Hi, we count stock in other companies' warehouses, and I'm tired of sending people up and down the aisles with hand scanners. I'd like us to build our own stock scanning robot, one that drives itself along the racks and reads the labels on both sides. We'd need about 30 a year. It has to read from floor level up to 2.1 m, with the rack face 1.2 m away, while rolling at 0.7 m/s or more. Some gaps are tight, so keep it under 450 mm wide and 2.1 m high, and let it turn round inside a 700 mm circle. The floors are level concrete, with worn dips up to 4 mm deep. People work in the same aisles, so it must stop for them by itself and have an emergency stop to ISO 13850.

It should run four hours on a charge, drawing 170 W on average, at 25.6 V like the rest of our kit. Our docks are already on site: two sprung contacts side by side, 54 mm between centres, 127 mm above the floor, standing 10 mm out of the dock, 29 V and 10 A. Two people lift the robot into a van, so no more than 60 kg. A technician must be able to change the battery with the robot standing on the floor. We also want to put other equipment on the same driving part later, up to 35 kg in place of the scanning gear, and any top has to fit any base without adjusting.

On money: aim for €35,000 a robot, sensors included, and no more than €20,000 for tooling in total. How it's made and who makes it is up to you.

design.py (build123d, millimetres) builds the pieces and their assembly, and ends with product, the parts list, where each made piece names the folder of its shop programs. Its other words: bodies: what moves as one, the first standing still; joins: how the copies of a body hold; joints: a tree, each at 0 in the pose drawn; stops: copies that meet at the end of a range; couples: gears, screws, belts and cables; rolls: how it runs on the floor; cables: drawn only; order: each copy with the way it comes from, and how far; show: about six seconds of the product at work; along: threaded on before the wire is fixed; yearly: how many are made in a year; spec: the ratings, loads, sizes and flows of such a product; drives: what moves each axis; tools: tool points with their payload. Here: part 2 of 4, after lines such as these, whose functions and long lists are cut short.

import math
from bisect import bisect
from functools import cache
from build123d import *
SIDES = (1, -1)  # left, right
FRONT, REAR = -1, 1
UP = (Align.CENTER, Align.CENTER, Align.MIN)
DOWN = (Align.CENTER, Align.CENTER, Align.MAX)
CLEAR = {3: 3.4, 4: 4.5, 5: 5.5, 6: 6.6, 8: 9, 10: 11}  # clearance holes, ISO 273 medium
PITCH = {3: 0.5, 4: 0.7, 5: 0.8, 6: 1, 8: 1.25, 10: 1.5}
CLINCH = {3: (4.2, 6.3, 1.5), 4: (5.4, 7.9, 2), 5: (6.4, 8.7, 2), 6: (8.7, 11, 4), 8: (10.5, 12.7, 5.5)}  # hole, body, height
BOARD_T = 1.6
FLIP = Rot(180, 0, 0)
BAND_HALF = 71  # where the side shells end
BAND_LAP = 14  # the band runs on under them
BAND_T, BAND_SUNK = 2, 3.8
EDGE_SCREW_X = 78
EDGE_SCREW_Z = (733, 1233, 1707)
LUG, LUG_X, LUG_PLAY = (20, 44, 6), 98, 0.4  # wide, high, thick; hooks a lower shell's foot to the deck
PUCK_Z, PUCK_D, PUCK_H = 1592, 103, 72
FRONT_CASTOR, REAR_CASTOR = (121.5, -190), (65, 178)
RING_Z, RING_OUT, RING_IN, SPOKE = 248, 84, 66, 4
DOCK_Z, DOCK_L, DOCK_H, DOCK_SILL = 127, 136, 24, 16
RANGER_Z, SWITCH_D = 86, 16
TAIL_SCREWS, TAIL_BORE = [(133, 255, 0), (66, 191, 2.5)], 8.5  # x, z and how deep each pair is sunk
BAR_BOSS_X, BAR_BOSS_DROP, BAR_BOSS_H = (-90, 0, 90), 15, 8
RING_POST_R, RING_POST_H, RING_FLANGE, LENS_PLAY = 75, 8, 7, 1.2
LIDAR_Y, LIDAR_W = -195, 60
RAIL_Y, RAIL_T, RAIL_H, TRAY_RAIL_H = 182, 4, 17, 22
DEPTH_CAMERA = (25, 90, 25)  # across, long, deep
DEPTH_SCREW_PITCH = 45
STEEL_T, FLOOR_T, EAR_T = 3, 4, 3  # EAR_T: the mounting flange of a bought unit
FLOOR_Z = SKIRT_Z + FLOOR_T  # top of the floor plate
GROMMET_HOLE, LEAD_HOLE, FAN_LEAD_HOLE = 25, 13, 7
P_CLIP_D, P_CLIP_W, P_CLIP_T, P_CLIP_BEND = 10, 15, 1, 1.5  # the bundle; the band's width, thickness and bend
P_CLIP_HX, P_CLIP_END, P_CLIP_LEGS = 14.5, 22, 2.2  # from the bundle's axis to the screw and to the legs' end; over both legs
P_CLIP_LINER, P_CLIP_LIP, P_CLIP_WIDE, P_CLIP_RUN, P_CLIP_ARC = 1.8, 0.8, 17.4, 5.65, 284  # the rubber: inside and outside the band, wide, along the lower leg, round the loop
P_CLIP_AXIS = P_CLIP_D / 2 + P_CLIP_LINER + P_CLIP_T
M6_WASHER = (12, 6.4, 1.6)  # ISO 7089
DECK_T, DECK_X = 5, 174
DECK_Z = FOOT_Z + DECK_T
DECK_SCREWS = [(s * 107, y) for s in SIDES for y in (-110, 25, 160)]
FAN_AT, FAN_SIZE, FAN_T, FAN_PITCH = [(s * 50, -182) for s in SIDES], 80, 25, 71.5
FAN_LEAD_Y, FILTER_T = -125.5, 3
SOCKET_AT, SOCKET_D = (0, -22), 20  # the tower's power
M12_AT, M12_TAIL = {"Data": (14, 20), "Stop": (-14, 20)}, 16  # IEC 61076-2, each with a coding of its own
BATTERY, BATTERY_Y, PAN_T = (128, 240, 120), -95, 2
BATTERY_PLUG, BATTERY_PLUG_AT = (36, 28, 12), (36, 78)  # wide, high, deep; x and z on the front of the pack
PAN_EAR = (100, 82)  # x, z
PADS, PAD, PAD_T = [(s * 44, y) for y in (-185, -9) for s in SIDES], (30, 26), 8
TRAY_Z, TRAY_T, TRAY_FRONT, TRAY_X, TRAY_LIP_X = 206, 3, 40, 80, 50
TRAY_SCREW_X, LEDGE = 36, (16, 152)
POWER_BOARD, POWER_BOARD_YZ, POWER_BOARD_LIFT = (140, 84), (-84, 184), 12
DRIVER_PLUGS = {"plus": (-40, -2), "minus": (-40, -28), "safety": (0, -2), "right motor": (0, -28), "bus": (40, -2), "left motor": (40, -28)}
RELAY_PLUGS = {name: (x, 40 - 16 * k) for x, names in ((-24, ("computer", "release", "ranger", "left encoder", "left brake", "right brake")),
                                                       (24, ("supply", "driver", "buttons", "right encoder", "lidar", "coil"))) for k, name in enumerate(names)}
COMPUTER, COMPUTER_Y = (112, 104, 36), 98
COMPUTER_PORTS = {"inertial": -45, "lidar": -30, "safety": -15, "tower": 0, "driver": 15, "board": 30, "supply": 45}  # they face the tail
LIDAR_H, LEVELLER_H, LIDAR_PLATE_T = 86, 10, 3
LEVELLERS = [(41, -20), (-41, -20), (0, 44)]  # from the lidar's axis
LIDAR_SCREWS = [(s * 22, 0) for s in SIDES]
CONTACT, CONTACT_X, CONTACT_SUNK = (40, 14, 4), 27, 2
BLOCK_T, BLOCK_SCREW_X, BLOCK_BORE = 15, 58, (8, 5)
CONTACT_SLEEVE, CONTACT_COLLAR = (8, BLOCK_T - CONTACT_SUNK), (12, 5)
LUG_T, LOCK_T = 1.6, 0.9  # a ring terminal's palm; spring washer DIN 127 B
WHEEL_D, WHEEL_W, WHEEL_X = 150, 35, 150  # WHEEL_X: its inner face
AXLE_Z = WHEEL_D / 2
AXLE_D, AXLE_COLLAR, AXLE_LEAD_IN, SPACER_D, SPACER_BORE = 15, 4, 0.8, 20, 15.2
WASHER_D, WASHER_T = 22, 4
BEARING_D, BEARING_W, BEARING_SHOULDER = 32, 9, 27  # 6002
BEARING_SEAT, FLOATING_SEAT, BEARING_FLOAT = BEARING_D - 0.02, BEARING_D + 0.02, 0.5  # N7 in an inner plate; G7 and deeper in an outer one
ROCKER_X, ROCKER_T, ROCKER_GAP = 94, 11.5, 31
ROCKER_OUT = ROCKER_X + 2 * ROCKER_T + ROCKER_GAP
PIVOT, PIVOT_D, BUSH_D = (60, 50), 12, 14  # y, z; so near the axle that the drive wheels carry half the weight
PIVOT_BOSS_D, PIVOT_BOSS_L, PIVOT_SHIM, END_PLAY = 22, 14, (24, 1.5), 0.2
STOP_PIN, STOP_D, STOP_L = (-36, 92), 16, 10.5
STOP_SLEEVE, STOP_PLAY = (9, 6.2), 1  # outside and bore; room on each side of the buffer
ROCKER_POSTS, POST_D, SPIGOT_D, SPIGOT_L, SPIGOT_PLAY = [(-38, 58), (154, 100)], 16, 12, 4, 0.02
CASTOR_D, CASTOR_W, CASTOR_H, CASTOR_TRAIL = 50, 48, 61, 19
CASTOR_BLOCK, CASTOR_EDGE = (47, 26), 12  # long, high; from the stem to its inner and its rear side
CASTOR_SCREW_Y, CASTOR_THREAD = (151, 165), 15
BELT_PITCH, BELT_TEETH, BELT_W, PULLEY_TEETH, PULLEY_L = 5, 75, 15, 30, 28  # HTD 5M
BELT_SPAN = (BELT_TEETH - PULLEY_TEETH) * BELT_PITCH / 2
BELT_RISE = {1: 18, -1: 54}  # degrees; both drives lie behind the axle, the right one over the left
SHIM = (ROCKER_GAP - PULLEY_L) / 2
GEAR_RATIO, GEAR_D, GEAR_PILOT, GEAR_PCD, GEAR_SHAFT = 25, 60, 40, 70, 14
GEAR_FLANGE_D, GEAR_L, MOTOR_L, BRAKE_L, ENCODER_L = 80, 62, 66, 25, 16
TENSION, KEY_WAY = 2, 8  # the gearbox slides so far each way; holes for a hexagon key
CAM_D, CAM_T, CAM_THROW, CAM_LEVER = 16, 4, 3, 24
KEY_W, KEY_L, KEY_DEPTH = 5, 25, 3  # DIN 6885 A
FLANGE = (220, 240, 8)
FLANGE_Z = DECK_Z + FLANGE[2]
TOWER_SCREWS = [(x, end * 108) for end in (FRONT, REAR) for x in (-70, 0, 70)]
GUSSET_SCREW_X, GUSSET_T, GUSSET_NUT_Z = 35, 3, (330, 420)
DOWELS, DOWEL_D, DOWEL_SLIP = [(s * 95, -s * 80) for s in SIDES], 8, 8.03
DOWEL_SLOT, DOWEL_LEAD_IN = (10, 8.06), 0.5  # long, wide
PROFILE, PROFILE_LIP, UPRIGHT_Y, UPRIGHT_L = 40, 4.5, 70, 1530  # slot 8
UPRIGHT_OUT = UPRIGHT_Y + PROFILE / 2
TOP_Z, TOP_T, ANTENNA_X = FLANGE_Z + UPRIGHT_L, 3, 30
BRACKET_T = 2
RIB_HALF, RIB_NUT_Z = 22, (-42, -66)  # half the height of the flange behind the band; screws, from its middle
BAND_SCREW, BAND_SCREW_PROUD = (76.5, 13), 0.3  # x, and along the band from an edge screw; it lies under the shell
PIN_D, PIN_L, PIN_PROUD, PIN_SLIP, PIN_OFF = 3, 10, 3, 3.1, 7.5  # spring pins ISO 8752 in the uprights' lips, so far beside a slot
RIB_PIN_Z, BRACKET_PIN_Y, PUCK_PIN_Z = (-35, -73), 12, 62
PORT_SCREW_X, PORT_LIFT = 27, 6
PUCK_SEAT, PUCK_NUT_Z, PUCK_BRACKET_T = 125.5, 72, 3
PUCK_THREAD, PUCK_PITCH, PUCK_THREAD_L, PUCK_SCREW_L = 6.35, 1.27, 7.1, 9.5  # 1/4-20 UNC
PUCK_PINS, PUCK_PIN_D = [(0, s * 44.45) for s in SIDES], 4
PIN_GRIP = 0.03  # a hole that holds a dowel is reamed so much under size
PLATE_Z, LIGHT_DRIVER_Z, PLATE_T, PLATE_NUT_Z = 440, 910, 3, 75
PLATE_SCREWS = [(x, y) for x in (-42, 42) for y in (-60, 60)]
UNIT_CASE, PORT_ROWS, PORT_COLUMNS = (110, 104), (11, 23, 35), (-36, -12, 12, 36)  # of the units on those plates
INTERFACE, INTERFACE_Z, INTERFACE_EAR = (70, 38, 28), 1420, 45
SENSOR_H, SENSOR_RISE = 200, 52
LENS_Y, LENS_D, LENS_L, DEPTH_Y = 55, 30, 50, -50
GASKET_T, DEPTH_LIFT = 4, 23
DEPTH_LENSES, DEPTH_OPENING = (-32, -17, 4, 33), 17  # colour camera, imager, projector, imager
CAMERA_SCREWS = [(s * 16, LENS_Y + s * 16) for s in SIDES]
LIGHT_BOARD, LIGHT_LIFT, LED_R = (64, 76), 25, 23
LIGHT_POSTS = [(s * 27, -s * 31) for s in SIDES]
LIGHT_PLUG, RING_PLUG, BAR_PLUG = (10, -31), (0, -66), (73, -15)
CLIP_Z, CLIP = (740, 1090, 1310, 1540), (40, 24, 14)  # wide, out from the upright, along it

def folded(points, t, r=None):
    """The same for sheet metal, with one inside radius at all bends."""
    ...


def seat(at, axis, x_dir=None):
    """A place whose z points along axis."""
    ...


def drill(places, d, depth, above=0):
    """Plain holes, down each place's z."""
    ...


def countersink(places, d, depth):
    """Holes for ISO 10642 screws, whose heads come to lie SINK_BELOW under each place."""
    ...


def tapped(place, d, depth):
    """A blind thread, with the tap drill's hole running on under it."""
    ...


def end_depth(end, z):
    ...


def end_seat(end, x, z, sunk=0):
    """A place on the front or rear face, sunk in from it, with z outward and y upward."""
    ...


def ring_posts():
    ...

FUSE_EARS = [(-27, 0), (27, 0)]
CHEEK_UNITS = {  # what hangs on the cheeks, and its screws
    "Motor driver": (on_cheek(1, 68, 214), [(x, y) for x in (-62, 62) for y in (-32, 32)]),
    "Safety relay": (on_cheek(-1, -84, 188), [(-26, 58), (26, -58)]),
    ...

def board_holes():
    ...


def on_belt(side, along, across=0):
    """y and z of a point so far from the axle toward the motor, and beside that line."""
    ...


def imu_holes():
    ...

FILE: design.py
def make_battery_pan():
    """A drawer: with the nose off and its two screws out, it slides forward with the battery."""
    x, y = (size / 2 + 1 + PAN_T for size in BATTERY[:2])
    ear_x, ear_z = PAN_EAR[0], PAN_EAR[1] - FLOOR_Z
    half = [(x - 7, -10), (x - 7, ear_z - 22), (ear_x + 10, ear_z - 10), (ear_x + 10, ear_z + 12)]
    with BuildPart() as pan:
        with BuildSketch(Plane.YZ):
            add(folded([(-y, ear_z + 12), (-y, 0), (y, 0), (y, 18)], PAN_T))
        extrude(amount=ear_x + 10, both=True)
        with BuildSketch(Plane.XZ) as front:
            Polygon(*half, *[(-u, v) for u, v in half[::-1]], align=None)
            fillet([v for v in front.vertices() if v.Y > 0], 5)
        extrude(amount=y, both=True, mode=Mode.INTERSECT)
        with BuildSketch(Plane.XZ):
            add(folded([(-x, 18), (-x, 0), (x, 0), (x, 18)], PAN_T))
        extrude(amount=y - 7, both=True)
        drill([seat((s * ear_x, -y, ear_z), (0, -1, 0)) for s in SIDES], CLEAR[5], PAN_T)
    return pan.part


def make_battery_pad():
    """Foam under the shelf and the strap, which holds the battery down."""
    with BuildPart() as pad:
        with BuildSketch():
            RectangleRounded(*PAD, 5)
        extrude(amount=-PAD_T)
    return pad.part


def computer_holes():
    return [(x * 45, y * 40) for x in SIDES for y in SIDES]


def tray_seats():
    return [seat((s * TRAY_SCREW_X, RAIL_Y + RAIL_T + TRAY_T, TAIL_SCREWS[1][1]), (0, 1, 0)) for s in SIDES]


def make_electronics_tray():
    """Carries the navigation computer. It slides out to the rear on two ledges, once the computer's plugs are pulled."""
    top, back = TRAY_Z + TRAY_T, RAIL_Y + RAIL_T + TRAY_T
    with BuildPart() as tray:
        with BuildSketch(Plane.YZ):
            add(folded([(TRAY_FRONT, top), (back, top), (back, TAIL_SCREWS[1][1] - 9)], -TRAY_T))
        extrude(amount=TRAY_LIP_X, both=True)
        with BuildSketch(Plane.XY.offset(TRAY_Z)):
            with Locations((0, TRAY_FRONT)):
                RectangleRounded(2 * TRAY_X, RAIL_Y - 4 - TRAY_FRONT, 8, align=(Align.CENTER, Align.MIN))
        extrude(amount=TRAY_T)
        drill(tray_seats(), CLEAR[5], TRAY_T)
        drill([Pos(x, COMPUTER_Y + y, top) for x, y in computer_holes()], CLEAR[3], TRAY_T)
    return tray.part


def fan_screws():
    return [(x + s * FAN_PITCH / 2, y + s * math.copysign(FAN_PITCH / 2, x)) for x, y in FAN_AT for s in SIDES]


def make_deck():
    """The top of the base module; its overhang is the ceiling of the lidar slot."""
    front, rear = (end_depth(end, DECK_Z) - BAND_SUNK - BAND_T - 0.3 for end in (FRONT, REAR))
    half = [(124, -front), (DECK_X, -132), (DECK_X, 122), (132, rear)]
    with BuildPart() as deck:
        with BuildSketch() as plan:
            Polygon(*half, *[(-x, y) for x, y in half[::-1]], align=None)
            fillet(plan.vertices(), 16)
            with Locations(*[(s * LUG_X, y) for s in SIDES for y in (-front, rear)]):
                RectangleRounded(LUG[0] + 2 * LUG_PLAY + 0.4, 2 * LUG[2] + 2, 1, mode=Mode.SUBTRACT)
            with Locations((0, 146)):  # a share of the air goes down here, over the computer and the drives
                RectangleRounded(140, 36, 10, mode=Mode.SUBTRACT)
            for k in range(-2, 3):  # the fans draw through these
                with Locations(*[(x + 14 * k, y) for x, y in FAN_AT]):
                    SlotOverall(2 * round(math.sqrt(38 ** 2 - (14 * k) ** 2)), 8, rotation=90, mode=Mode.SUBTRACT)
        extrude(amount=DECK_T)
        top = lambda points: [Pos(x, y, DECK_T) for x, y in points]
        countersink(top(DECK_SCREWS), 6, DECK_T)
        drill(top(TOWER_SCREWS), CLINCH[8][0], DECK_T)
        drill(top(DOWELS), DOWEL_D - PIN_GRIP, DECK_T)
        drill(top(fan_screws()), 4, DECK_T)
        drill(top([(0, s * UPRIGHT_Y) for s in SIDES]), 16, DECK_T)
        drill(top([SOCKET_AT]), SOCKET_D + 0.3, DECK_T)
        drill(top(M12_AT.values()), M12_TAIL + 0.3, DECK_T)
        drill(top([(x, FAN_LEAD_Y) for x, _ in FAN_AT]), FAN_LEAD_HOLE, DECK_T)
    return deck.part


def make_lidar_plate():
    with BuildPart() as plate:
        with BuildSketch() as plan:
            Polygon((50, -31), (50, -8), (10, 53), (-10, 53), (-50, -8), (-50, -31), align=None)
            fillet(plan.vertices(), 6)
        extrude(amount=LIDAR_PLATE_T)
        drill([Pos(x, y, LIDAR_PLATE_T) for x, y in LEVELLERS], CLEAR[4], LIDAR_PLATE_T)
        drill([Pos(x, y, LIDAR_PLATE_T) for x, y in LIDAR_SCREWS], CLEAR[3], LIDAR_PLATE_T)
    return plate.part


def make_contact_block():
    with BuildPart() as block:
        with BuildSketch():
            RectangleRounded(DOCK_L - 2, DOCK_H - 2, 3)
        extrude(amount=BLOCK_T)
        with BuildSketch(Plane.XY.offset(BLOCK_T)):
            with GridLocations(2 * CONTACT_X, 0, 2, 1):
                RectangleRounded(CONTACT[0] + 0.6, CONTACT[1] + 0.6, 4)
        extrude(amount=-CONTACT_SUNK, mode=Mode.SUBTRACT)
        drill([Pos(s * CONTACT_X, 0, BLOCK_T) for s in SIDES], CONTACT_SLEEVE[0] + 0.2, BLOCK_T)
        drill([Pos(s * BLOCK_SCREW_X, 0, BLOCK_T) for s in SIDES], CLEAR[4], BLOCK_T)
        drill([Pos(s * BLOCK_SCREW_X, 0, BLOCK_T) for s in SIDES], *BLOCK_BORE)
    return block.part


def make_charging_contact():
    with BuildPart() as contact:
        with BuildSketch():
            RectangleRounded(*CONTACT[:2], 4)
        extrude(amount=CONTACT[2])
        countersink([Pos(0, 0, CONTACT[2])], 4, CONTACT[2])
    return contact.part


def make_contact_sleeve():
    """Carries the current and the screw's whole clamp from the contact to the ring terminal; the block only lies between its collar and the contact."""
    with BuildPart() as part:
        Cylinder(CONTACT_SLEEVE[0] / 2, CONTACT_SLEEVE[1], align=UP)
        Cylinder(CONTACT_COLLAR[0] / 2, CONTACT_COLLAR[1], align=DOWN)
        chamfer(part.edges().sort_by(Axis.Z)[-1], 0.3)
        drill([Pos(0, 0, CONTACT_SLEEVE[1])], CLEAR[4], CONTACT_SLEEVE[1] + CONTACT_COLLAR[1])
    return part.part


# Rockers: each links a drive wheel to the rear castor of its side

CAM_PIN = (BELT_SPAN - (GEAR_FLANGE_D + CAM_D) / 2, CAM_THROW)  # along the belt, and beside it


def castor_screws():
    return [(y, CASTOR_H + CASTOR_BLOCK[1] / 2) for y in CASTOR_SCREW_Y]


def round_motor(side, r):
    """y and z of four points so far from a gearbox's axis, in line with its screws."""
    return [on_belt(side, BELT_SPAN + along * r, side * across * r) for along, across in ((1, 0), (0, 1), (-1, 0), (0, -1))]


def rocker_outline(side, inner):
    """y and z of a plate's corners; an inner one reaches back to the castor's block."""
    arm = [(128, CASTOR_H), (174, CASTOR_H)] * inner
    return [(-52, 42), (76, 34), *arm, (172, 90), (166, 112), *round_motor(side, GEAR_PCD / 2 + 17)[:2], (-52, 98)]


def rocker_plate(hand, side, inner):
    """The axle is at the origin, and all that fits goes in from z up; hand: 1 if x runs to the rear. An outer plate also guards the belt."""
    at = lambda y, z: (hand * y, z - AXLE_Z)
    top = lambda points: [Pos(*at(*p), ROCKER_T) for p in points]
    gear_screws = round_motor(side, GEAR_PCD / 2)
    with BuildPart() as plate:
        with BuildSketch() as outline:
            Polygon(*[at(*p) for p in rocker_outline(side, inner)][::hand], align=None)
            fillet(outline.vertices(), 8)
            if inner:  # slots, to tension the belt
                for points, wide in (([on_belt(side, BELT_SPAN)], GEAR_PILOT + 0.2), (gear_screws, CLEAR[5])):
                    with Locations(*[at(*p) for p in points]):
                        SlotCenterToCenter(2 * TENSION, wide, rotation=hand * BELT_RISE[side], mode=Mode.SUBTRACT)
        extrude(amount=ROCKER_T)
        drill(top([(0, AXLE_Z)]), *((BEARING_SEAT, BEARING_W) if inner else (FLOATING_SEAT, BEARING_W + BEARING_FLOAT)))
        drill(top([(0, AXLE_Z)]), BEARING_SHOULDER, ROCKER_T)
        drill(top([PIVOT]), BUSH_D, ROCKER_T)
        drill(top(ROCKER_POSTS), SPIGOT_D, SPIGOT_L + 0.5)
        chamfer([e for e in plate.edges().group_by(Axis.Z)[-1].filter_by(GeomType.CIRCLE) if e.is_closed], 0.5)
        drill(top(ROCKER_POSTS), CLEAR[6], ROCKER_T)
        if inner:
            drill(top(castor_screws()), CLEAR[6], ROCKER_T)
            drill(top([on_belt(side, *CAM_PIN)]), CLEAR[5], ROCKER_T)
            drill(top([STOP_PIN]), 6, ROCKER_T)
        else:  # a key reaches the screws of gearbox and cam, and a finger doesn't
            drill(top([*gear_screws, on_belt(side, *CAM_PIN)]), KEY_WAY, ROCKER_T)
    return plate.part


def make_left_inner_rocker():
    return rocker_plate(1, 1, True)


def make_right_inner_rocker():
    return rocker_plate(-1, -1, True)


def make_left_outer_rocker():
    return rocker_plate(-1, 1, False)


def make_right_outer_rocker():
    return rocker_plate(1, -1, False)


CASTOR_REACH = ROCKER_X - REAR_CASTOR[0]  # from the stem to the rocker


def castor_block_holes():
    return [seat((CASTOR_REACH, y - REAR_CASTOR[1], CASTOR_BLOCK[1] / 2), (1, 0, 0)) for y in CASTOR_SCREW_Y]


def make_castor_block():
    """Takes a rear castor's M10 stem, inboard of the rocker; the right one is turned over."""
    with BuildPart() as block:
        with Locations((CASTOR_REACH, CASTOR_EDGE, 0)):
            Box(CASTOR_REACH + CASTOR_EDGE, *CASTOR_BLOCK, align=(Align.MAX, Align.MAX, Align.MIN))
        drill([Pos(0, 0, CASTOR_BLOCK[1])], 10, CASTOR_BLOCK[1])
        for place in castor_block_holes():
            tapped(place, 6, CASTOR_THREAD)
    return block.part


def make_tension_cam():
    """Turned by its lever, it pushes the gearbox's flange away from the axle; its screw then clamps it."""
    with BuildPart() as cam:
        with BuildSketch():
            with Locations((0, -CAM_THROW)):
                Circle(CAM_D / 2)
            with Locations((0, CAM_LEVER / 2 - 5)):
                SlotOverall(CAM_LEVER, 10, rotation=90)
            Circle(2.5, mode=Mode.SUBTRACT)
        extrude(amount=CAM_T)
    return cam.part


def sleeve(outer, inner, length, bevel=0.0):
    with BuildPart() as ring:
        with BuildSketch():
            Circle(outer / 2)
            Circle(inner / 2, mode=Mode.SUBTRACT)
        extrude(amount=length)
        if bevel:
            chamfer(ring.edges().filter_by(GeomType.CIRCLE).filter_by(lambda e: e.radius > outer / 2 - 0.01), bevel)
    return ring.part


def make_rocker_post():
    """Its spigots hold the two plates of a rocker in register."""
    with BuildPart() as post:
        Cylinder(POST_D / 2, ROCKER_GAP, align=UP)
        with Locations((0, 0, -SPIGOT_L)):
            Cylinder((SPIGOT_D - SPIGOT_PLAY) / 2, ROCKER_GAP + 2 * SPIGOT_L, align=UP)
        chamfer(post.edges().group_by(Axis.Z)[0] + post.edges().group_by(Axis.Z)[-1], 0.5)
        drill([Pos(0, 0, ROCKER_GAP + SPIGOT_L)], 6, ROCKER_GAP + 2 * SPIGOT_L)
    return post.part


def make_stop_sleeve():
    """The stop screw clamps it, and the buffer sits on it."""
    return sleeve(*STOP_SLEEVE, STOP_L)


def make_pulley_shim():
    return sleeve(SPACER_D, SPACER_BORE, SHIM)


WHEEL_SPACER_L = WHEEL_X - ROCKER_OUT + ROCKER_T - BEARING_W


def make_wheel_spacer():
    return sleeve(SPACER_D, SPACER_BORE, WHEEL_SPACER_L)


def make_wheel_washer():
    return sleeve(WASHER_D, CLEAR[6], WASHER_T)


AXLE_START = ROCKER_T - BEARING_W  # the collar's face, from the rocker's inner face
AXLE_L = WHEEL_X + WHEEL_W - 1 - ROCKER_X - AXLE_START
AXLE_KEYS = (BEARING_W + ROCKER_GAP / 2, AXLE_L - 17)
AXLE_THREAD = 18


def key_seat(z, shaft):
    """The floor of a keyway, on the +x side of a shaft along z."""
    return seat((shaft / 2 - KEY_DEPTH, 0, z), (1, 0, 0), (0, 0, 1))


def keyway(z, shaft):
    with BuildSketch(Plane(key_seat(z, shaft)), mode=Mode.PRIVATE) as slot:
        SlotOverall(KEY_L, KEY_W)
    extrude(slot.sketch, KEY_DEPTH + 1, mode=Mode.SUBTRACT)


def make_axle():
    """15 k6 for two 6002 bearings; the end screw draws wheel, bearings and pulley against the collar."""
    with BuildPart() as axle:
        Cylinder(AXLE_D / 2, AXLE_L, align=UP)
        Cylinder(SPACER_D / 2, AXLE_COLLAR, align=DOWN)
        chamfer(axle.edges().sort_by(Axis.Z)[-1], AXLE_LEAD_IN)
        for z in AXLE_KEYS:
            keyway(z, AXLE_D)
        tapped(Pos(0, 0, AXLE_L), 6, AXLE_THREAD)
    return axle.part


CLIP_X, CLIP_GROOVE, CLIP_T = ROCKER_X + ROCKER_T + 1 + END_PLAY / 2, 10, 1.2  # E-clip DIN 6799 10, between the plates, on the inner bush's flange
CLIP_SLOT = CLIP_T + 0.05
SHAFT_HALF, SHAFT_D, SHAFT_LEAD_IN = ROCKER_OUT - 1, PIVOT_D - 0.05, 0.6


def make_pivot_shaft():
    with BuildPart() as shaft:
        Cylinder(SHAFT_D / 2, 2 * SHAFT_HALF)
        chamfer(shaft.edges().filter_by(GeomType.CIRCLE), SHAFT_LEAD_IN)
        with Locations(*[(0, 0, s * (CLIP_X + CLIP_SLOT / 2)) for s in SIDES]):
            Cylinder(PIVOT_D, CLIP_SLOT, mode=Mode.SUBTRACT)
            Cylinder(CLIP_GROOVE / 2, CLIP_SLOT)
    return shaft.part


# Tower frame


def gusset_screws():
    return [(s * GUSSET_SCREW_X, y) for y in (TOWER_SCREWS[0][1], TOWER_SCREWS[-1][1]) for s in SIDES]


def make_tower_flange():
    """The first dowel places it, in a reamed hole; the second only clocks it, in a slot that points at the first. So any tower fits any base."""
    hole, slot = (Vector(p) for p in DOWELS)
    with BuildPart() as flange:
        with BuildSketch():
            RectangleRounded(*FLANGE[:2], 12)
            RectangleRounded(60, 84, 12, mode=Mode.SUBTRACT)
            with GridLocations(136, 0, 2, 1):
                RectangleRounded(44, 124, 12, mode=Mode.SUBTRACT)
        extrude(amount=FLANGE[2])
        top = lambda points: [Pos(x, y, FLANGE[2]) for x, y in points]
        drill(top([*TOWER_SCREWS, *[(0, s * UPRIGHT_Y) for s in SIDES]]), CLEAR[8], FLANGE[2])
        drill(top(gusset_screws()), 6, FLANGE[2])
        with BuildSketch():
            with Locations(hole):
                Circle(DOWEL_SLIP / 2)
            with Locations(slot):
                SlotOverall(*DOWEL_SLOT, rotation=math.degrees(math.atan2(hole.Y - slot.Y, hole.X - slot.X)))
        extrude(amount=FLANGE[2], mode=Mode.SUBTRACT)
        chamfer(flange.edges(Select.LAST).group_by(Axis.Z)[0], DOWEL_LEAD_IN)
    return flange.part


def profile_section():
    """40 x 40 light, with four slots 8, and a core bore for M8."""
    half = PROFILE / 2
    slot = [(half + 1, 4.1), (half - PROFILE_LIP, 4.1), (half - PROFILE_LIP, 10.2), (11.5, 10.2), (6.3, 5)]
    with BuildSketch() as section:
        RectangleRounded(PROFILE, PROFILE, 4)
        with PolarLocations(0, 4):
            Polygon(*slot, *[(x, -y) for x, y in slot[::-1]], align=None, mode=Mode.SUBTRACT)
        fillet([v for v in section.vertices() if max(abs(v.X), abs(v.Y)) < half - 0.1 or min(abs(v.X), abs(v.Y)) < 5], 0.5)
        with GridLocations(30, 30, 2, 2):
            RectangleRounded(6.2, 6.2, 2, mode=Mode.SUBTRACT)
        Circle(3.4, mode=Mode.SUBTRACT)
    return section.sketch


UPRIGHT_THREAD = 24


def upright_pin_holes():
    """Both uprights are drilled alike, for the pins of either."""
    places = [UPRIGHTS[pin.position.Y > 0].inverse() * pin for pin in PINS]
    return list({tuple(round(v, 1) + 0 for v in p.position): p for p in places}.values())


@cache
def make_upright():
    with BuildPart() as upright:
        extrude(profile_section(), UPRIGHT_L)
        drill([FLIP, Pos(0, 0, UPRIGHT_L)], 8, UPRIGHT_THREAD)
        drill(upright_pin_holes(), PIN_D, PROFILE_LIP + 1)
    return upright.part


def make_gusset():
    """Braces an upright across the robot."""
    top = GUSSET_NUT_Z[1] + 18 - FLANGE_Z
    with BuildPart() as gusset:
        with BuildSketch(Plane.YZ):
            add(folded([(UPRIGHT_OUT, top), (UPRIGHT_OUT, 0), (FLANGE[1] / 2 + 2, 0)], GUSSET_T))
        extrude(amount=84, both=True)
        with BuildSketch(Plane.XZ) as face:
            Polygon((84, -10), (84, 22), (20, top), (-20, top), (-84, 22), (-84, -10), align=None)
            fillet([v for v in face.vertices() if v.Y > 0], 8)
        extrude(amount=-FLANGE[1], mode=Mode.INTERSECT)
        drill([Pos(x, y, GUSSET_T) for x, y in TOWER_SCREWS if y > 0], CLEAR[8], GUSSET_T)
        drill([Pos(x, y, GUSSET_T) for x, y in gusset_screws() if y > 0], CLEAR[6], GUSSET_T)
        drill([on_upright(z - FLANGE_Z, GUSSET_T) for z in GUSSET_NUT_Z], CLEAR[6], GUSSET_T)
    return gusset.part


def on_upright(z, out=0):
    """A place on the rear upright's outer slot, with x along the slot."""
    return seat((0, UPRIGHT_OUT + out, z), (0, 1, 0), (0, 0, 1))


def make_top_plate():
    with BuildPart() as plate:
        with BuildSketch():
            RectangleRounded(2 * ANTENNA_X + 24, 2 * UPRIGHT_OUT, 12)
        extrude(amount=TOP_T)
        drill([Pos(0, s * UPRIGHT_Y, TOP_T) for s in SIDES], CLEAR[8], TOP_T)
        drill([Pos(s * ANTENNA_X, 0, TOP_T) for s in SIDES], 6.5, TOP_T)
    return plate.part


def rib_seats(end, z, xs, behind=0):
    """Places on a rib's flange, in the rib's own frame, with z toward the band."""
    turn = Rot(0, 0, 180 * (end == FRONT)) * Pos(0, 0, -z)
    return [turn * end_seat(end, x, z, BAND_SUNK + BAND_T + behind) for x in xs]


def rib_pins():
    return [on_upright(z) * Pos(0, s * PIN_OFF) for s, z in zip(SIDES, RIB_PIN_Z)]


def rib(end, z, notched):
    """A Z from an upright out to the band; the screws of band and shells go into nuts pressed into its flange."""
    flange = rib_seats(end, z, [0], BRACKET_T)[0]
    low, high = ((flange * Pos(0, s * RIB_HALF)).position for s in (-1, 1))
    with BuildPart() as part:
        with BuildSketch(Plane.YZ):
            add(folded([(UPRIGHT_OUT, RIB_NUT_Z[1] - 12), (UPRIGHT_OUT, low.Z), (low.Y, low.Z), (high.Y, high.Z)], -BRACKET_T))
        extrude(amount=BAND_HALF + BAND_LAP + 1, both=True)
        with BuildSketch(Plane.XZ.offset(-UPRIGHT_OUT)):
            for s in SIDES:
                Polygon((s * 20, RIB_NUT_Z[1] - 12), (s * 90, RIB_NUT_Z[1] - 12), (s * 90, low.Z - 12), align=None)
        extrude(amount=-BRACKET_T, mode=Mode.SUBTRACT)
        drill([on_upright(h, BRACKET_T) for h in RIB_NUT_Z], CLEAR[6], BRACKET_T)
        drill(rib_pins(), PIN_SLIP, 0, BRACKET_T)
        drill(rib_seats(end, z, [s * x for s in SIDES for x in (EDGE_SCREW_X, PORT_SCREW_X)[:1 + notched]]), CLINCH[3][0], BRACKET_T)
        drill([p * Pos(0, BAND_SCREW[1]) for p in rib_seats(end, z, [s * BAND_SCREW[0] for s in SIDES])], CLINCH[3][0], BRACKET_T)
        if notched:  # a camera looks through here
            with BuildSketch(Plane(flange * Pos(0, RIB_HALF))):
                RectangleRounded(38, 2 * RIB_HALF + 20, 5)
            extrude(amount=BRACKET_T, mode=Mode.SUBTRACT)
    return part.part


@cache
def make_upper_rib():
    return rib(REAR, EDGE_SCREW_Z[1], True)


def make_front_rib():
    return rib(FRONT, EDGE_SCREW_Z[0], False)


def make_rear_rib():
    return rib(REAR, EDGE_SCREW_Z[0], False)


def hat(half, inner, rise, t=BRACKET_T):
    return folded([(-half, 0), (-inner, 0), (-inner, rise), (inner, rise), (inner, 0), (half, 0)], t)


PUCK_RISE = PUCK_SEAT - UPRIGHT_OUT
PUCK_BRACKET_PINS = [Pos(s * PUCK_PIN_Z, s * PIN_OFF) for s in SIDES]
BRACKET_PINS = [Pos(s * (UPRIGHT_Y + PIN_OFF), BRACKET_PIN_Y) for s in SIDES]


def make_puck_bracket():
    with BuildPart() as bracket:
        with BuildSketch(Plane.XZ):
            add(hat(PUCK_NUT_Z + 12, 40, PUCK_RISE - PUCK_BRACKET_T, PUCK_BRACKET_T))
        extrude(amount=PUCK_D / 2, both=True)
        drill([Pos(s * PUCK_NUT_Z, 0, PUCK_BRACKET_T) for s in SIDES], CLEAR[6], PUCK_BRACKET_T)
        drill(PUCK_BRACKET_PINS, PIN_SLIP, 0, PUCK_BRACKET_T)
        drill([Pos(0, 0, PUCK_RISE)], 7, PUCK_BRACKET_T)
        drill([Pos(x, y, PUCK_RISE) for x, y in PUCK_PINS], PUCK_PIN_D - PIN_GRIP, PUCK_BRACKET_T)
    return bracket.part


@cache
def make_sensor_bracket():
    """Bridges the uprights behind a window, and holds a camera, a depth camera and a light."""
    top = lambda points: [Pos(x, y, SENSOR_RISE + BRACKET_T) for x, y in points]
    with BuildPart() as bracket:
        with BuildSketch(Plane.XZ):
            add(hat(UPRIGHT_OUT - 4, 40, SENSOR_RISE))
        extrude(amount=SENSOR_H / 2, both=True)
        drill([Pos(s * UPRIGHT_Y, 0, BRACKET_T) for s in SIDES], CLEAR[6], BRACKET_T)
        drill(BRACKET_PINS[:1], PIN_SLIP, 0, BRACKET_T)
        with BuildSketch(Plane(BRACKET_PINS[1])):  # a slot for the other upright's pin
            SlotOverall(PIN_SLIP + 2, PIN_SLIP)
        extrude(amount=BRACKET_T, mode=Mode.SUBTRACT)
        drill(top([(0, LENS_Y)]), LENS_D + 1, BRACKET_T)
        drill(top([*CAMERA_SCREWS, *[(0, DEPTH_Y + s * DEPTH_SCREW_PITCH / 2) for s in SIDES]]), CLEAR[3], BRACKET_T)
        drill(top([(x, LENS_Y + y) for x, y in LIGHT_POSTS]), CLINCH[3][0], BRACKET_T)
        drill(top([(0, DEPTH_Y), (LIGHT_PLUG[0], LENS_Y + LIGHT_PLUG[1])]), LEAD_HOLE, BRACKET_T)
    return bracket.part


def make_equipment_plate():
    with BuildPart() as plate:
        with BuildSketch():
            RectangleRounded(2 * UPRIGHT_OUT - 8, 2 * PLATE_NUT_Z + 26, 8)
            RectangleRounded(60, 84, 10, mode=Mode.SUBTRACT)
        extrude(amount=PLATE_T)
        drill([Pos(x * UPRIGHT_Y, y * PLATE_NUT_Z, PLATE_T) for x in SIDES for y in SIDES], CLEAR[6], PLATE_T)
        drill([Pos(x, y, PLATE_T) for x, y in PLATE_SCREWS], CLINCH[4][0], PLATE_T)
    return plate.part


def make_lens_gasket():
    """Foam between lens and window, so that the light doesn't shine back into the camera."""
    return sleeve(LENS_D + 2, LENS_D - 12, GASKET_T)


def make_depth_gasket():
    """Foam between a depth camera and the window, which shuts its projector and the scan light off from its imagers."""
    with BuildPart() as gasket:
        with BuildSketch():
            SlotOverall(DEPTH_CAMERA[1], DEPTH_CAMERA[0], rotation=90)
            SlotCenterPoint((0, sum(DEPTH_LENSES[:2]) / 2), (0, DEPTH_LENSES[0]), DEPTH_OPENING, mode=Mode.SUBTRACT)
            with Locations(*[(0, y) for y in DEPTH_LENSES[2:]]):
                Circle(DEPTH_OPENING / 2, mode=Mode.SUBTRACT)
        extrude(amount=GASKET_T)
    return gasket.part


# Circuit boards, bare


def board(outline, holes):
    with BuildPart() as pcb:
        extrude(outline, BOARD_T)
        drill([Pos(x, y, BOARD_T) for x, y in holes], 3.2, BOARD_T)
    return pcb.part


BAR_BOARD, BAR_BOARD_DROP = (200, 34), 9
LIGHT_BORE = LENS_D + 3


def make_power_board():
    return board(RectangleRounded(*POWER_BOARD, 3), board_holes())


def make_ring_board():
    return board(Circle(RING_OUT + 1) - Circle(RING_IN - 8), [(p.position.X, p.position.Y) for p in ring_posts()])


def make_bar_board():
    return board(Pos(0, -BAR_BOARD_DROP) * RectangleRounded(*BAR_BOARD, 3), [(x, -BAR_BOSS_DROP) for x in BAR_BOSS_X])


def make_scan_light_board():
    return board(RectangleRounded(*LIGHT_BOARD, 3) - Circle(LIGHT_BORE / 2), LIGHT_POSTS)


# Standard parts


def turned(*points):
    """A round part from its half section, as radius and z."""
    with BuildPart() as part:
        with BuildSketch(Plane.XZ):
            Polygon(*points, align=None)
        revolve(axis=Axis.Z)
    return part.part


def hexagon(across, z, height, mode=Mode.ADD):
    with BuildSketch(Plane.XY.offset(z), mode=Mode.PRIVATE) as flats:
        RegularPolygon(across / 2, 6, major_radius=False)
    extrude(flats.sketch, height, mode=mode)


@cache
def make_screw(standard, d, length):
    r, tip = d / 2, 0.6 * PITCH[d] if d < 6 else 0.6
    shank = [(0, -length), (r - tip, -length), (r, tip - length)]
    if standard == "ISO4762":
        head, key, top = {3: 5.5, 4: 7, 5: 8.5, 6: 10, 8: 13}[d] / 2, {3: 2.5, 4: 3, 5: 4, 6: 5, 8: 6}[d], d
        outline = [(r, 0), (head, 0), (head, 0.9 * d), (head - 0.1 * d, d)]
    elif standard == "ISO7380":
        head, key, top = {3: 5.7, 4: 7.6, 5: 9.5, 6: 10.5}[d] / 2, {3: 2, 4: 2.5, 5: 3, 6: 4}[d], 0.55 * d
        outline = [(r, 0), (head, 0), (head, 0.15 * top), (0.9 * head, 0.45 * top), (0.7 * head, 0.78 * top), (0.48 * head, top)]
    elif standard == "ISO10642":
        key, top, outline = {3: 2, 4: 2.5, 6: 4}[d], 0, [(r, -0.62 * d), (1.12 * d, 0)]
    else:
        key, top, outline = d / 2, 0, [(r, 0)]
    with BuildPart() as screw:
        add(turned(*shank, *outline, (0, top)))
        hexagon(key, top, -0.45 * d, Mode.SUBTRACT)
    return screw.part


@cache
def make_nut(d, across, height):
    with BuildPart() as nut:
        hexagon(across, 0, height)
        drill([Pos(0, 0, height)], d, height)
    return nut.part


@cache
def make_clinch_nut(d):
    hole, body, height = CLINCH[d]
    return turned((d / 2, -0.9), (hole / 2, -0.9), (hole / 2, 0), (body / 2, 0), (body / 2, height), (d / 2, height))


@cache
def make_standoff(length):
    return sleeve(CLINCH[3][0], 3, length)


def make_insert(d, length):
    return turned((d / 2, -length), (d / 2 + 0.5, -length), (d / 2 + 0.5, 0), (d / 2, 0))


def make_ring_standoff():
    with BuildPart() as post:
        hexagon(5.5, 0, RING_POST_H)
        Cylinder(1.5, 6, align=DOWN)
        drill([Pos(0, 0, RING_POST_H)], 3, 6)
    return post.part


@cache
def make_hammer_nut():
    """M6, for slot 8; drawn turned and tight."""
    with BuildPart() as nut:
        with BuildSketch(Plane.YZ):
            Polygon((-9.5, 0), (-9.5, -2.5), (-7, -5), (7, -5), (9.5, -2.5), (9.5, 0), align=None)
        extrude(amount=3.9, both=True)
        Box(7.8, 7.8, 2.2, align=UP)
        drill([Pos(0, 0, 3)], 6, 9)
    return nut.part


def make_inner_ring():
    return sleeve(20.4, AXLE_D, BEARING_W)


def make_outer_ring():
    return sleeve(BEARING_D, 21, BEARING_W, 0.3)


def make_dowel(d, length):
    return turned((0, 0), (0.4 * d, 0), (d / 2, 0.1 * d), (d / 2, length - 0.1 * d), (0.4 * d, length), (0, length))

def make_puck_screw():
    r = PUCK_THREAD / 2
    with BuildPart() as screw:
        add(turned((0, -PUCK_SCREW_L), (r - 0.6, -PUCK_SCREW_L), (r, 0.6 - PUCK_SCREW_L), (r, 0), (5.5, 0), (5.5, 0.6), (4.2, 2.5), (2.7, 3.3), (0, 3.3)))
        hexagon(4, 3.3, -2.4, Mode.SUBTRACT)
    return screw.part


def make_key():
    with BuildPart() as key:
        with BuildSketch():
            SlotOverall(KEY_L, KEY_W)
        extrude(amount=KEY_W)
    return key.part


def make_circlip():
    """It opens toward -y."""
    r = CLIP_GROOVE / 2
    with BuildPart() as clip:
        with BuildSketch():
            Circle(2 * r)
            Circle(r, mode=Mode.SUBTRACT)
            Polygon((0.83 * r, 0), (-0.83 * r, 0), (-0.83 * r, -r), (-1.2 * r, -2 * r), (1.2 * r, -2 * r), (0.83 * r, -r), align=None, mode=Mode.SUBTRACT)
        extrude(amount=CLIP_T)
    return clip.part


def make_spring_pin():
    with BuildPart() as pin:
        Cylinder(PIN_D / 2, PIN_L, align=DOWN)
        chamfer(pin.edges().filter_by(GeomType.CIRCLE), 0.3)
        Cylinder(PIN_D / 2 - 0.6, PIN_L, align=DOWN, mode=Mode.SUBTRACT)
        with Locations((0, -PIN_D / 2, 0)):
            Box(0.36, PIN_D, PIN_L, align=DOWN, mode=Mode.SUBTRACT)
    return pin.part


LUG_WIRE = seat((14, 0, 2.1), (1, 0, 0))


def make_ring_terminal():
    with BuildPart() as lug:
        Cylinder(4, LUG_T, align=UP)
        Box(8, 4, LUG_T, align=(Align.MIN, Align.CENTER, Align.MIN))
        with Locations(LUG_WIRE):
            Cylinder(2.05, 7, align=DOWN)
        drill([Pos(0, 0, LUG_T)], 4.3, LUG_T)
    return lug.part


def make_pivot_bush():
    return turned((PIVOT_D / 2, -11), (BUSH_D / 2 - 0.45, -11), (BUSH_D / 2, -10.2), (BUSH_D / 2, 0), (10, 0), (10, 1), (PIVOT_D / 2, 1))


def make_grommet(d, wall, panel):
    bore, hole, rim = d / 2 - wall, d / 2, d / 2 + 0.8 * wall
    return turned((bore, -panel - 2), (rim, -panel - 2), (rim, -panel), (hole, -panel), (hole, 0), (rim, 0), (rim, 2), (bore, 2))


def make_trunk_clip():
    """A saddle whose tab runs along the upright."""
    wide, out, long = CLIP
    with BuildPart() as clip:
        with BuildSketch(Plane.YZ.offset(8)):
            with Locations((0, out / 2)):
                RectangleRounded(wide, out, 3)
                RectangleRounded(wide - 3, out - 3, 1.5, mode=Mode.SUBTRACT)
        extrude(amount=long)
        with Locations((long / 2, 0, 0)):
            Box(16 + long, 14, 2, align=UP)
        drill([Pos(0, 0, 2)], CLEAR[6], 2)
    return clip.part


def make_p_clip_band():
    """The bundle runs along y, and the screw is at +x."""
    r, bend, upper = P_CLIP_AXIS - P_CLIP_T / 2, P_CLIP_BEND + P_CLIP_T / 2, P_CLIP_LEGS - P_CLIP_T / 2
    fall = math.degrees(math.asin((P_CLIP_AXIS - upper - bend) / (r + bend)))
    knee = (r + bend) * math.cos(math.radians(fall))
    with BuildPart() as clip:
        with BuildLine(Plane.XZ) as path:
            Line((P_CLIP_END, P_CLIP_T / 2), (0, P_CLIP_T / 2))
            CenterArc((0, P_CLIP_AXIS), r, -90, -270 - fall)
            CenterArc((knee, upper + bend), bend, 180 - fall, 90 + fall)
            Line((knee, upper), (P_CLIP_END, upper))
        with BuildSketch(Plane((P_CLIP_END, 0, P_CLIP_T / 2), (0, 1, 0), (-1, 0, 0))):
            Rectangle(P_CLIP_W, P_CLIP_T)
        sweep(path=path.line)
        drill([Pos(P_CLIP_HX, 0, P_CLIP_LEGS)], M6_WASHER[1], P_CLIP_LEGS)
        fillet(clip.edges().filter_by(Axis.Z).group_by(Axis.X)[-1], 0.4 * P_CLIP_W)
    return clip.part


def make_p_clip_liner():
    """A channel that grips the band's edges; the screw presses its lips flat on the cheek."""
    with BuildPart() as liner:
        with BuildSketch(Plane.YZ) as channel:
            with Locations((0, -P_CLIP_LIP)):
                Rectangle(P_CLIP_WIDE, P_CLIP_LIP + P_CLIP_T + P_CLIP_LINER, align=(Align.CENTER, Align.MIN))
            with Locations((0, P_CLIP_T / 2)):
                Rectangle(P_CLIP_W + 0.1, P_CLIP_T + 0.1, mode=Mode.SUBTRACT)
            Rectangle(P_CLIP_W - 4, 2 * P_CLIP_T, mode=Mode.SUBTRACT)
        extrude(amount=P_CLIP_RUN)
        revolve(channel.sketch, Axis((0, 0, P_CLIP_AXIS), (0, 1, 0)), P_CLIP_ARC)
        split(bisect_by=Plane.XY)
    return liner.part


@cache
def make_belt():
    r = PULLEY_TEETH * BELT_PITCH / (2 * math.pi)
    half = [(0.58, -2.51), (1.07, -2.18), (1.44, -1.54), (1.8, -0.57)]

    def point(s, h):
        lap, s = divmod(s, BELT_TEETH * BELT_PITCH / 2)
        a = max(s - BELT_SPAN, 0) / r
        x, y = min(s, BELT_SPAN) + (r + h) * math.sin(a), (r + h) * math.cos(a)
        return (BELT_SPAN - x, -y) if lap % 2 else (x, y)

    with BuildPart() as belt:
        with BuildSketch():
            with Locations((BELT_SPAN / 2, 0)):
                SlotCenterToCenter(BELT_SPAN, 2 * (r + 1.17))
            Polygon(*[point((k + 0.5) * BELT_PITCH + u, h) for k in range(BELT_TEETH) for u, h in [(-u, h) for u, h in half[::-1]] + half][::-1], align=None, mode=Mode.SUBTRACT)
        extrude(amount=BELT_W / 2, both=True)
    return belt.part


PULLEY_HUB, PULLEY_FLANGE = 8, 1.5


def keyed_bore(bore, length):
    drill([Pos(0, 0, length)], bore, length)
    Box(bore / 2 + 2.3, KEY_W, length, align=(Align.MIN, Align.CENTER, Align.MIN), mode=Mode.SUBTRACT)


def pulley_screws(bore):
    """One bears on the key, the other on the shaft."""
    return [Rot(0, 0, turn) * seat((start + 6, 0, PULLEY_HUB / 2), (1, 0, 0)) for turn, start in ((0, bore / 2 + KEY_W - KEY_DEPTH), (90, bore / 2))]


def make_pulley(bore, flanged):
    """The axle's pulley guides the belt; the motor's has no flanges, and slides into the belt as it lies."""
    with BuildSketch() as groove:
        Polygon((0.3, 1.63), (-2.16, 1.53), (-2.16, -1.53), (0.3, -1.63), align=None)
        fillet(groove.vertices().sort_by(Axis.X)[:2], 1.48)
    with BuildPart() as pulley:
        with BuildSketch(Plane.XY.offset(PULLEY_HUB)):
            Circle(23.3)
            with PolarLocations(23.3, PULLEY_TEETH):
                add(groove.sketch, mode=Mode.SUBTRACT)
        extrude(amount=PULLEY_L - PULLEY_HUB)
        if flanged:
            with Locations((0, 0, PULLEY_HUB), (0, 0, PULLEY_L - PULLEY_FLANGE)):
                Cylinder(25.5, PULLEY_FLANGE, align=UP)
        Cylinder(16.5, PULLEY_HUB, align=UP)
        keyed_bore(bore, PULLEY_L)
        drill(pulley_screws(bore), 5, 7, 5)
    return pulley.part


def make_pulley_set_screws(bore):
    with BuildPart() as screws:
        for place in pulley_screws(bore):
            add(place * make_screw("ISO4026", 5, 6))
    return screws.part


# Bought units, drawn to their outside sizes


def make_wheel_hub():
    # a closed web, which can't catch a finger behind the side cover
    rim, w = WHEEL_D / 2 - 12, WHEEL_W
    with BuildPart() as hub:
        add(turned((0, 0), (16, 0), (18, 13), (rim - 8, 13), (rim - 6, 0), (rim, 0), (rim, w), (rim - 6, w), (rim - 8, w - 13), (18, w - 13), (16, w), (0, w)))
        keyed_bore(AXLE_D, w)
    return hub.part


def make_wheel_tyre():
    with BuildPart() as tyre:
        add(sleeve(WHEEL_D, WHEEL_D - 24, WHEEL_W))
        fillet(tyre.edges().filter_by(GeomType.CIRCLE).group_by(SortBy.RADIUS)[-1], 5)
    return tyre.part


BRAKE_Z = -GEAR_L - MOTOR_L
ENCODER_Z = BRAKE_Z - BRAKE_L
MOTOR_KEY_Z = ROCKER_T + ROCKER_GAP / 2
LEADS = {"motor": (BRAKE_Z + 16, 34), "brake": (BRAKE_Z - 16, 28), "encoder": (ENCODER_Z - 8, 27)}  # z and height of each outlet


def outlet(name, d):
    z, top = LEADS[name]
    with Locations(seat((0, top, z), (0, 1, 0))):
        Cylinder(d / 2, 8, align=DOWN)


def make_gearbox_housing():
    r = GEAR_D / 2
    with BuildPart() as housing:
        add(turned((8.55, 3), (GEAR_PILOT / 2 - 0.5, 3), (GEAR_PILOT / 2, 2.5), (GEAR_PILOT / 2, 0), (GEAR_FLANGE_D / 2, 0), (GEAR_FLANGE_D / 2, -6), (r, -6), (r, -GEAR_L),
                   (23, -GEAR_L), (23, -16), (8.55, -16)))
        with PolarLocations(GEAR_PCD / 2, 4):
            Cylinder(2.5, 6, align=DOWN, mode=Mode.SUBTRACT)
    return housing.part


def make_gearbox_output():
    end = MOTOR_KEY_Z + PULLEY_L / 2
    with BuildPart() as output:
        add(turned((0, end), (GEAR_SHAFT / 2 - 0.5, end), (GEAR_SHAFT / 2, end - 0.5), (GEAR_SHAFT / 2, 3), (8.5, 3), (8.5, -16.1), (22, -16.1), (22, -GEAR_L + 0.1), (6.5, -GEAR_L + 0.1), (6.5, -39), (0, -39)))
        keyway(MOTOR_KEY_Z, GEAR_SHAFT)
    return output.part


def make_motor_stator():
    with BuildPart() as stator:
        add(turned((6.05, -GEAR_L), (28.5, -GEAR_L), (28.5, BRAKE_Z + 1), (27.5, BRAKE_Z), (3.05, BRAKE_Z), (3.05, BRAKE_Z + 9), (14.5, BRAKE_Z + 9), (14.5, -GEAR_L - 9), (6.05, -GEAR_L - 9)))
        outlet("motor", 11)
    return stator.part


def make_motor_rotor():
    """With the sun of the first stage in front; the brake's disc and the encoder's disc sit on its rear shaft."""
    return turned((0, -40), (6, -40), (6, -GEAR_L - 9.1), (14, -GEAR_L - 9.1), (14, BRAKE_Z + 9.1), (3, BRAKE_Z + 9.1), (3, ENCODER_Z - 10), (0, ENCODER_Z - 10))


def make_brake_body():
    with BuildPart() as body:
        add(turned((17, BRAKE_Z), (23, BRAKE_Z), (23, ENCODER_Z), (5.5, ENCODER_Z), (5.5, BRAKE_Z - 4.3), (17, BRAKE_Z - 4.3)))
        outlet("brake", 6)
    return body.part


def make_brake_disc():
    return turned((3, BRAKE_Z - 0.1), (16.5, BRAKE_Z - 0.1), (16.5, BRAKE_Z - 4.1), (5.2, BRAKE_Z - 4.1), (5.2, BRAKE_Z - 8), (3, BRAKE_Z - 8))


def make_encoder_case():
    end = ENCODER_Z - ENCODER_L
    with BuildPart() as case:
        add(turned((19, ENCODER_Z), (22, ENCODER_Z), (22, end + 2), (20, end), (0, end), (0, end + 3), (19, end + 3)))
        outlet("encoder", 7)
    return case.part


def make_encoder_disc():
    return turned((3, ENCODER_Z - 2), (6, ENCODER_Z - 2), (6, ENCODER_Z - 7), (15, ENCODER_Z - 7), (15, ENCODER_Z - 8), (3, ENCODER_Z - 8))


CASTOR_AXLE = Location((CASTOR_TRAIL, 0, CASTOR_D / 2 - CASTOR_H), (90, 0, 0))
CASTOR_WHEEL_W = 16.5


def make_castor_stem():
    with BuildPart() as stem:
        add(turned((0, 15), (4, 15), (5, 14), (5, 0), (4, 0), (4, -25.5), (0, -25.5)))
        hexagon(16, 0, -3)
    return stem.part


@cache
def make_castor_hood():
    gap = CASTOR_W - 2 * CASTOR_WHEEL_W
    with BuildPart() as hood:
        with BuildSketch(Plane.XZ):
            with Locations((CASTOR_TRAIL, CASTOR_D / 2 - CASTOR_H)):
                Circle(CASTOR_D / 2 + 3)
                Rectangle(3 * CASTOR_D, 3 * CASTOR_D, rotation=35, align=(Align.CENTER, Align.MAX), mode=Mode.SUBTRACT)
        extrude(amount=CASTOR_W / 2 - 0.5, both=True)
        with Locations((0, 0, -3.1)):
            Cylinder(gap / 2 + 1.5, CASTOR_D / 2, align=DOWN)
        with Locations(CASTOR_AXLE):
            Cylinder(15, gap)
            with Locations(*[(0, 0, s * (CASTOR_W + gap) / 4) for s in SIDES]):
                Cylinder(CASTOR_D / 2 + 1, CASTOR_WHEEL_W, mode=Mode.SUBTRACT)
            Cylinder(3, CASTOR_W - 8)
        drill([Pos(0, 0, 0)], 8.2, 25.7)
    return hood.part


def make_castor_wheel():
    r, inner, outer = CASTOR_D / 2, CASTOR_W / 2 - CASTOR_WHEEL_W + 0.3, CASTOR_W / 2
    with BuildPart() as wheel:
        add(turned((3.1, inner), (r, inner), (r, outer), (18, outer), (18, outer - 1.5), (6, outer - 1.5), (6, outer), (0, outer), (0, outer - 3.9), (3.1, outer - 3.9)))
        fillet(wheel.edges().filter_by(GeomType.CIRCLE).group_by(SortBy.RADIUS)[-1], 2.5)
    return wheel.part


def case(size, radius, z=0):
    with BuildSketch(Plane.XY.offset(z), mode=Mode.PRIVATE) as plan:
        RectangleRounded(*size[:2], radius)
    extrude(plan.sketch, size[2])


def sockets(places, size):
    """The mouths of keyed sockets, down each place's z."""
    with Locations(*places):
        Box(*size, align=DOWN, mode=Mode.SUBTRACT)


def fins(size, z, count, depth):
    with Locations((0, 0, z)):
        with GridLocations(size[0] / count, 0, count - 1, 1):
            Box(size[0] / count / 2, size[1], depth, align=DOWN, mode=Mode.SUBTRACT)


def eared(flange, body, holes):
    """A case on a flange with holes for M4."""
    case((*flange, EAR_T), 3)
    case(body, 3)
    drill([Pos(x, y, EAR_T) for x, y in holes], CLEAR[4], EAR_T)


def make_battery():
    with BuildPart() as pack:
        case(BATTERY, 8)
        fillet(pack.edges().group_by(Axis.Z)[0] + pack.edges().group_by(Axis.Z)[-1], 3)
        with Locations(*[seat((s * BATTERY_PLUG_AT[0], -BATTERY[1] / 2, BATTERY_PLUG_AT[1]), (0, -1, 0), (1, 0, 0)) for s in SIDES]):  # angled plugs for power and for charging, keyed apart
            Box(*BATTERY_PLUG, align=UP)
    return pack.part


def make_motor_driver():
    with BuildPart() as driver:
        eared((140, 84), (108, 84, 25), CHEEK_UNITS["Motor driver"][1])
        with Locations((0, 30, 25)):
            fins((100, 24), 0, 12, 8)
        sockets([Pos(x, y, 25) for x, y in DRIVER_PLUGS.values()], (18, 10, 2))
    return driver.part


def make_safety_relay():
    with BuildPart() as relay:
        eared((76, 128), (76, 104, 23), CHEEK_UNITS["Safety relay"][1])
        sockets([Pos(x, y, 23) for x, y in RELAY_PLUGS.values()], (14, 9, 2))
    return relay.part


def make_contactor():
    with BuildPart() as contactor:
        eared((66, 26), (20, 20, 4), FUSE_EARS)
        Cylinder(20, 42, align=UP)
        with Locations((9, 0, 42), (-9, 0, 42)):
            Cylinder(4, 6, align=UP)
    return contactor.part


def make_fuse_holder():
    with BuildPart() as holder:
        eared((66, 22), (42, 22, 18), FUSE_EARS)
        with Locations((-13, 0, 18), (13, 0, 18)):
            Cylinder(4, 4, align=UP)
    return holder.part


def make_navigation_computer():
    with BuildPart() as computer:
        case(COMPUTER, 6)
        fins(COMPUTER, COMPUTER[2], 14, 7)
        drill([Pos(x, y) * FLIP for x, y in computer_holes()], 3, 7)
        sockets([seat((x, COMPUTER[1] / 2, 16), (0, 1, 0), (1, 0, 0)) for x in COMPUTER_PORTS.values()], (12, 11, 2))
    return computer.part


def make_inertial_sensor():
    with BuildPart() as sensor:
        case((24, 42, 3), 3)
        case((24, 24, 12), 2)
        drill([Pos(x, y, 3) for x, y in imu_holes()], CLEAR[3], 3)
    return sensor.part


def tower_unit(height, upper, lower):
    """A case for an equipment plate, with so many rows of sockets in its upper and in its lower end."""
    eared((UNIT_CASE[0], 136), (*UNIT_CASE, height), PLATE_SCREWS)
    sockets([seat((x, end * UNIT_CASE[1] / 2, z), (0, end, 0), (1, 0, 0)) for end, rows in ((1, upper), (-1, lower)) for z in PORT_ROWS[:rows] for x in PORT_COLUMNS], (14, 9, 2))


def make_vision_computer():
    with BuildPart() as computer:
        tower_unit(60, 3, 1)
        fins(UNIT_CASE, 60, 14, 18)
    return computer.part


def make_network_switch():
    with BuildPart() as switch:
        tower_unit(32, 2, 1)
    return switch.part


def make_light_driver():
    with BuildPart() as driver:
        tower_unit(28, 1, 1)
    return driver.part


def make_puck_interface():
    """x runs along the upright."""
    with BuildPart() as box:
        case((2 * INTERFACE_EAR + 16, 20, EAR_T), 3)
        case(INTERFACE, 3)
        drill([Pos(s * INTERFACE_EAR, 0, EAR_T) for s in SIDES], CLEAR[6], EAR_T)
        sockets([seat((s * INTERFACE[0] / 2, 0, 16), (s, 0, 0), (0, 1, 0)) for s in SIDES], (14, 11, 2))
    return box.part


def make_light_lens():
    """One moulding with a collimator over each LED; it stands on its two rims."""
    inner, outer = LED_R - 6, LED_R + 7
    return turned((inner, 0), (inner + 1.5, 0), (inner + 1.5, 3), (outer - 1.5, 3), (outer - 1.5, 0), (outer, 0), (outer, 12), (inner, 12))


def make_safety_lidar():
    with BuildPart() as lidar:
        case((LIDAR_W, LIDAR_W, 34), 8)
        add(turned((0, 34), (28, 34), (28, 42), (26, 44), (23, LIDAR_H - 6), (24, LIDAR_H - 6), (24, LIDAR_H - 1), (23, LIDAR_H), (0, LIDAR_H)))
        with Locations(*[seat((s * 5, LIDAR_W / 2, 14), (0, 1, 0)) for s in SIDES]):
            Cylinder(4.5, 6, align=UP)
        drill([Pos(x, y) * FLIP for x, y in LIDAR_SCREWS], 3, 7)
    return lidar.part


def make_puck_body():
    r = PUCK_D / 2
    with BuildPart() as puck:
        add(turned((0, 0), (r, 0), (r, 19), (r - 4, 19), (r - 4, 57), (r, 57), (r, PUCK_H - 2), (r - 2, PUCK_H), (0, PUCK_H)))
        with Locations(seat((-r + 2, 0, 11), (-1, 0, 0))):
            Cylinder(6, 10, align=UP)
        drill([FLIP], PUCK_THREAD, PUCK_THREAD_L)
        drill([Pos(x, y) * FLIP for x, y in PUCK_PINS], PUCK_PIN_D + 0.1, 5.6)
    return puck.part


def make_puck_window():
    return turned((PUCK_D / 2 - 4, 19), (PUCK_D / 2 - 1, 19), (PUCK_D / 2 - 1, 57), (PUCK_D / 2 - 4, 57))


@cache
def make_depth_camera():
    with BuildPart() as camera:
        with BuildSketch():
            SlotOverall(DEPTH_CAMERA[1], DEPTH_CAMERA[0], rotation=90)
        extrude(amount=DEPTH_CAMERA[2])
        fillet(camera.edges().group_by(Axis.Z)[-1], 1.5)
        drill([Pos(0, y, DEPTH_CAMERA[2]) for y in DEPTH_LENSES], 9, 0.8)
        drill([Pos(0, s * DEPTH_SCREW_PITCH / 2) * FLIP for s in SIDES], 3, 5)
    return camera.part


def make_barcode_camera():
    with BuildPart() as camera:
        case((40, 40, 36), 3, -36)
        add(turned((0, 0), (LENS_D / 2, 0), (LENS_D / 2, LENS_L), (LENS_D / 2 - 5, LENS_L), (LENS_D / 2 - 7, LENS_L - 4), (0, LENS_L - 3)))
        drill([Pos(x, y - LENS_Y) for x, y in CAMERA_SCREWS], 3, 6)
    return camera.part


def make_port_camera():
    with BuildPart() as camera:
        case((2 * PORT_SCREW_X + 9, 26, 3), 4, -3)
        case((26, 26, 12), 3, -12)
        add(turned((0, 0), (6, 0), (6, PORT_LIFT + 2), (4, PORT_LIFT + 2), (0, PORT_LIFT + 1)))
        drill([Pos(s * PORT_SCREW_X, 0) for s in SIDES], CLEAR[3], 3)
    return camera.part


def make_antenna():
    return turned((0, -9), (3, -9), (3, 0), (6, 0), (6, 12), (4.5, 16), (4, 56), (2.5, 58), (0, 58))


def make_fan_frame():
    with BuildPart() as frame:
        for z in (0, FAN_T - 4):
            case((FAN_SIZE, FAN_SIZE, 4), 3.6, z)
        Cylinder(FAN_SIZE / 2 - 0.2, FAN_T, align=UP)
        drill([Pos(0, 0, FAN_T)], 76.4, FAN_T)
        Cylinder(17.5, 3, align=UP)
        Cylinder(4, FAN_T - 5, align=UP)
        for turn in (0, 90):
            Box(78, 4.2, 3, rotation=(0, 0, turn), align=UP)
        drill([Pos(x * FAN_PITCH / 2, y * FAN_PITCH / 2, FAN_T) for x in SIDES for y in SIDES], 4.3, FAN_T)
    return frame.part


def make_fan_rotor():
    with BuildPart() as rotor:
        add(turned((4.05, 3.1), (17.5, 3.1), (17.5, FAN_T - 2), (16, FAN_T - 0.5), (0, FAN_T - 0.5), (0, FAN_T - 4.9), (4.05, FAN_T - 4.9)))
        with Locations(*[Rot(0, 0, 360 / 7 * k) * Pos(24.5, 0, 13.5) * Rot(50, 0, 0) for k in range(7)]):
            Box(22, 22, 1.2)
    return rotor.part


def make_filter_mat():
    with BuildPart() as mat:
        case((FAN_SIZE, FAN_SIZE, FILTER_T), 4)
    return mat.part


def make_tower_socket():
    r = SOCKET_D / 2
    return turned((0, -14), (r, -14), (r, 0), (r + 3, 0), (r + 3, 2), (r, 2), (r, 11), (r - 2, 11), (r - 2, 3), (0, 3))


def make_tower_plug():
    r = SOCKET_D / 2
    return turned((0, 3), (r - 2.1, 3), (r - 2.1, 11), (r, 11), (r, 4), (r + 2, 4), (r + 2, 16), (r - 1, 17), (r - 1, 34), (6, 42), (0, 42))


M12_TOP = 50.5


def make_m12_socket():
    return turned((0, -15), (M12_TAIL / 2, -15), (M12_TAIL / 2, 0), (10, 0), (10, 4), (6, 4), (6, -5), (0, -5))


def make_m12_plug():
    return turned((0, -4.5), (6, -4.5), (6, 4), (10, 4), (10, 38), (7, 42), (7, M12_TOP), (0, M12_TOP))


def make_stop_body():
    with BuildPart() as body:
        add(turned((0, -9.5), (SWITCH_D / 2, -9.5), (SWITCH_D / 2, 0), (10, 0), (10, 4), (9, 5), (6.7, 5), (6.7, 0), (0, 0)))
    return body.part


def make_stop_head():
    with BuildPart() as head:
        add(turned((0, 4.2), (6.55, 4.2), (6.55, 13), (15, 13), (15, 27), (0, 27)))
        fillet(head.edges().sort_by(Axis.Z)[-1], 7)
    return head.part
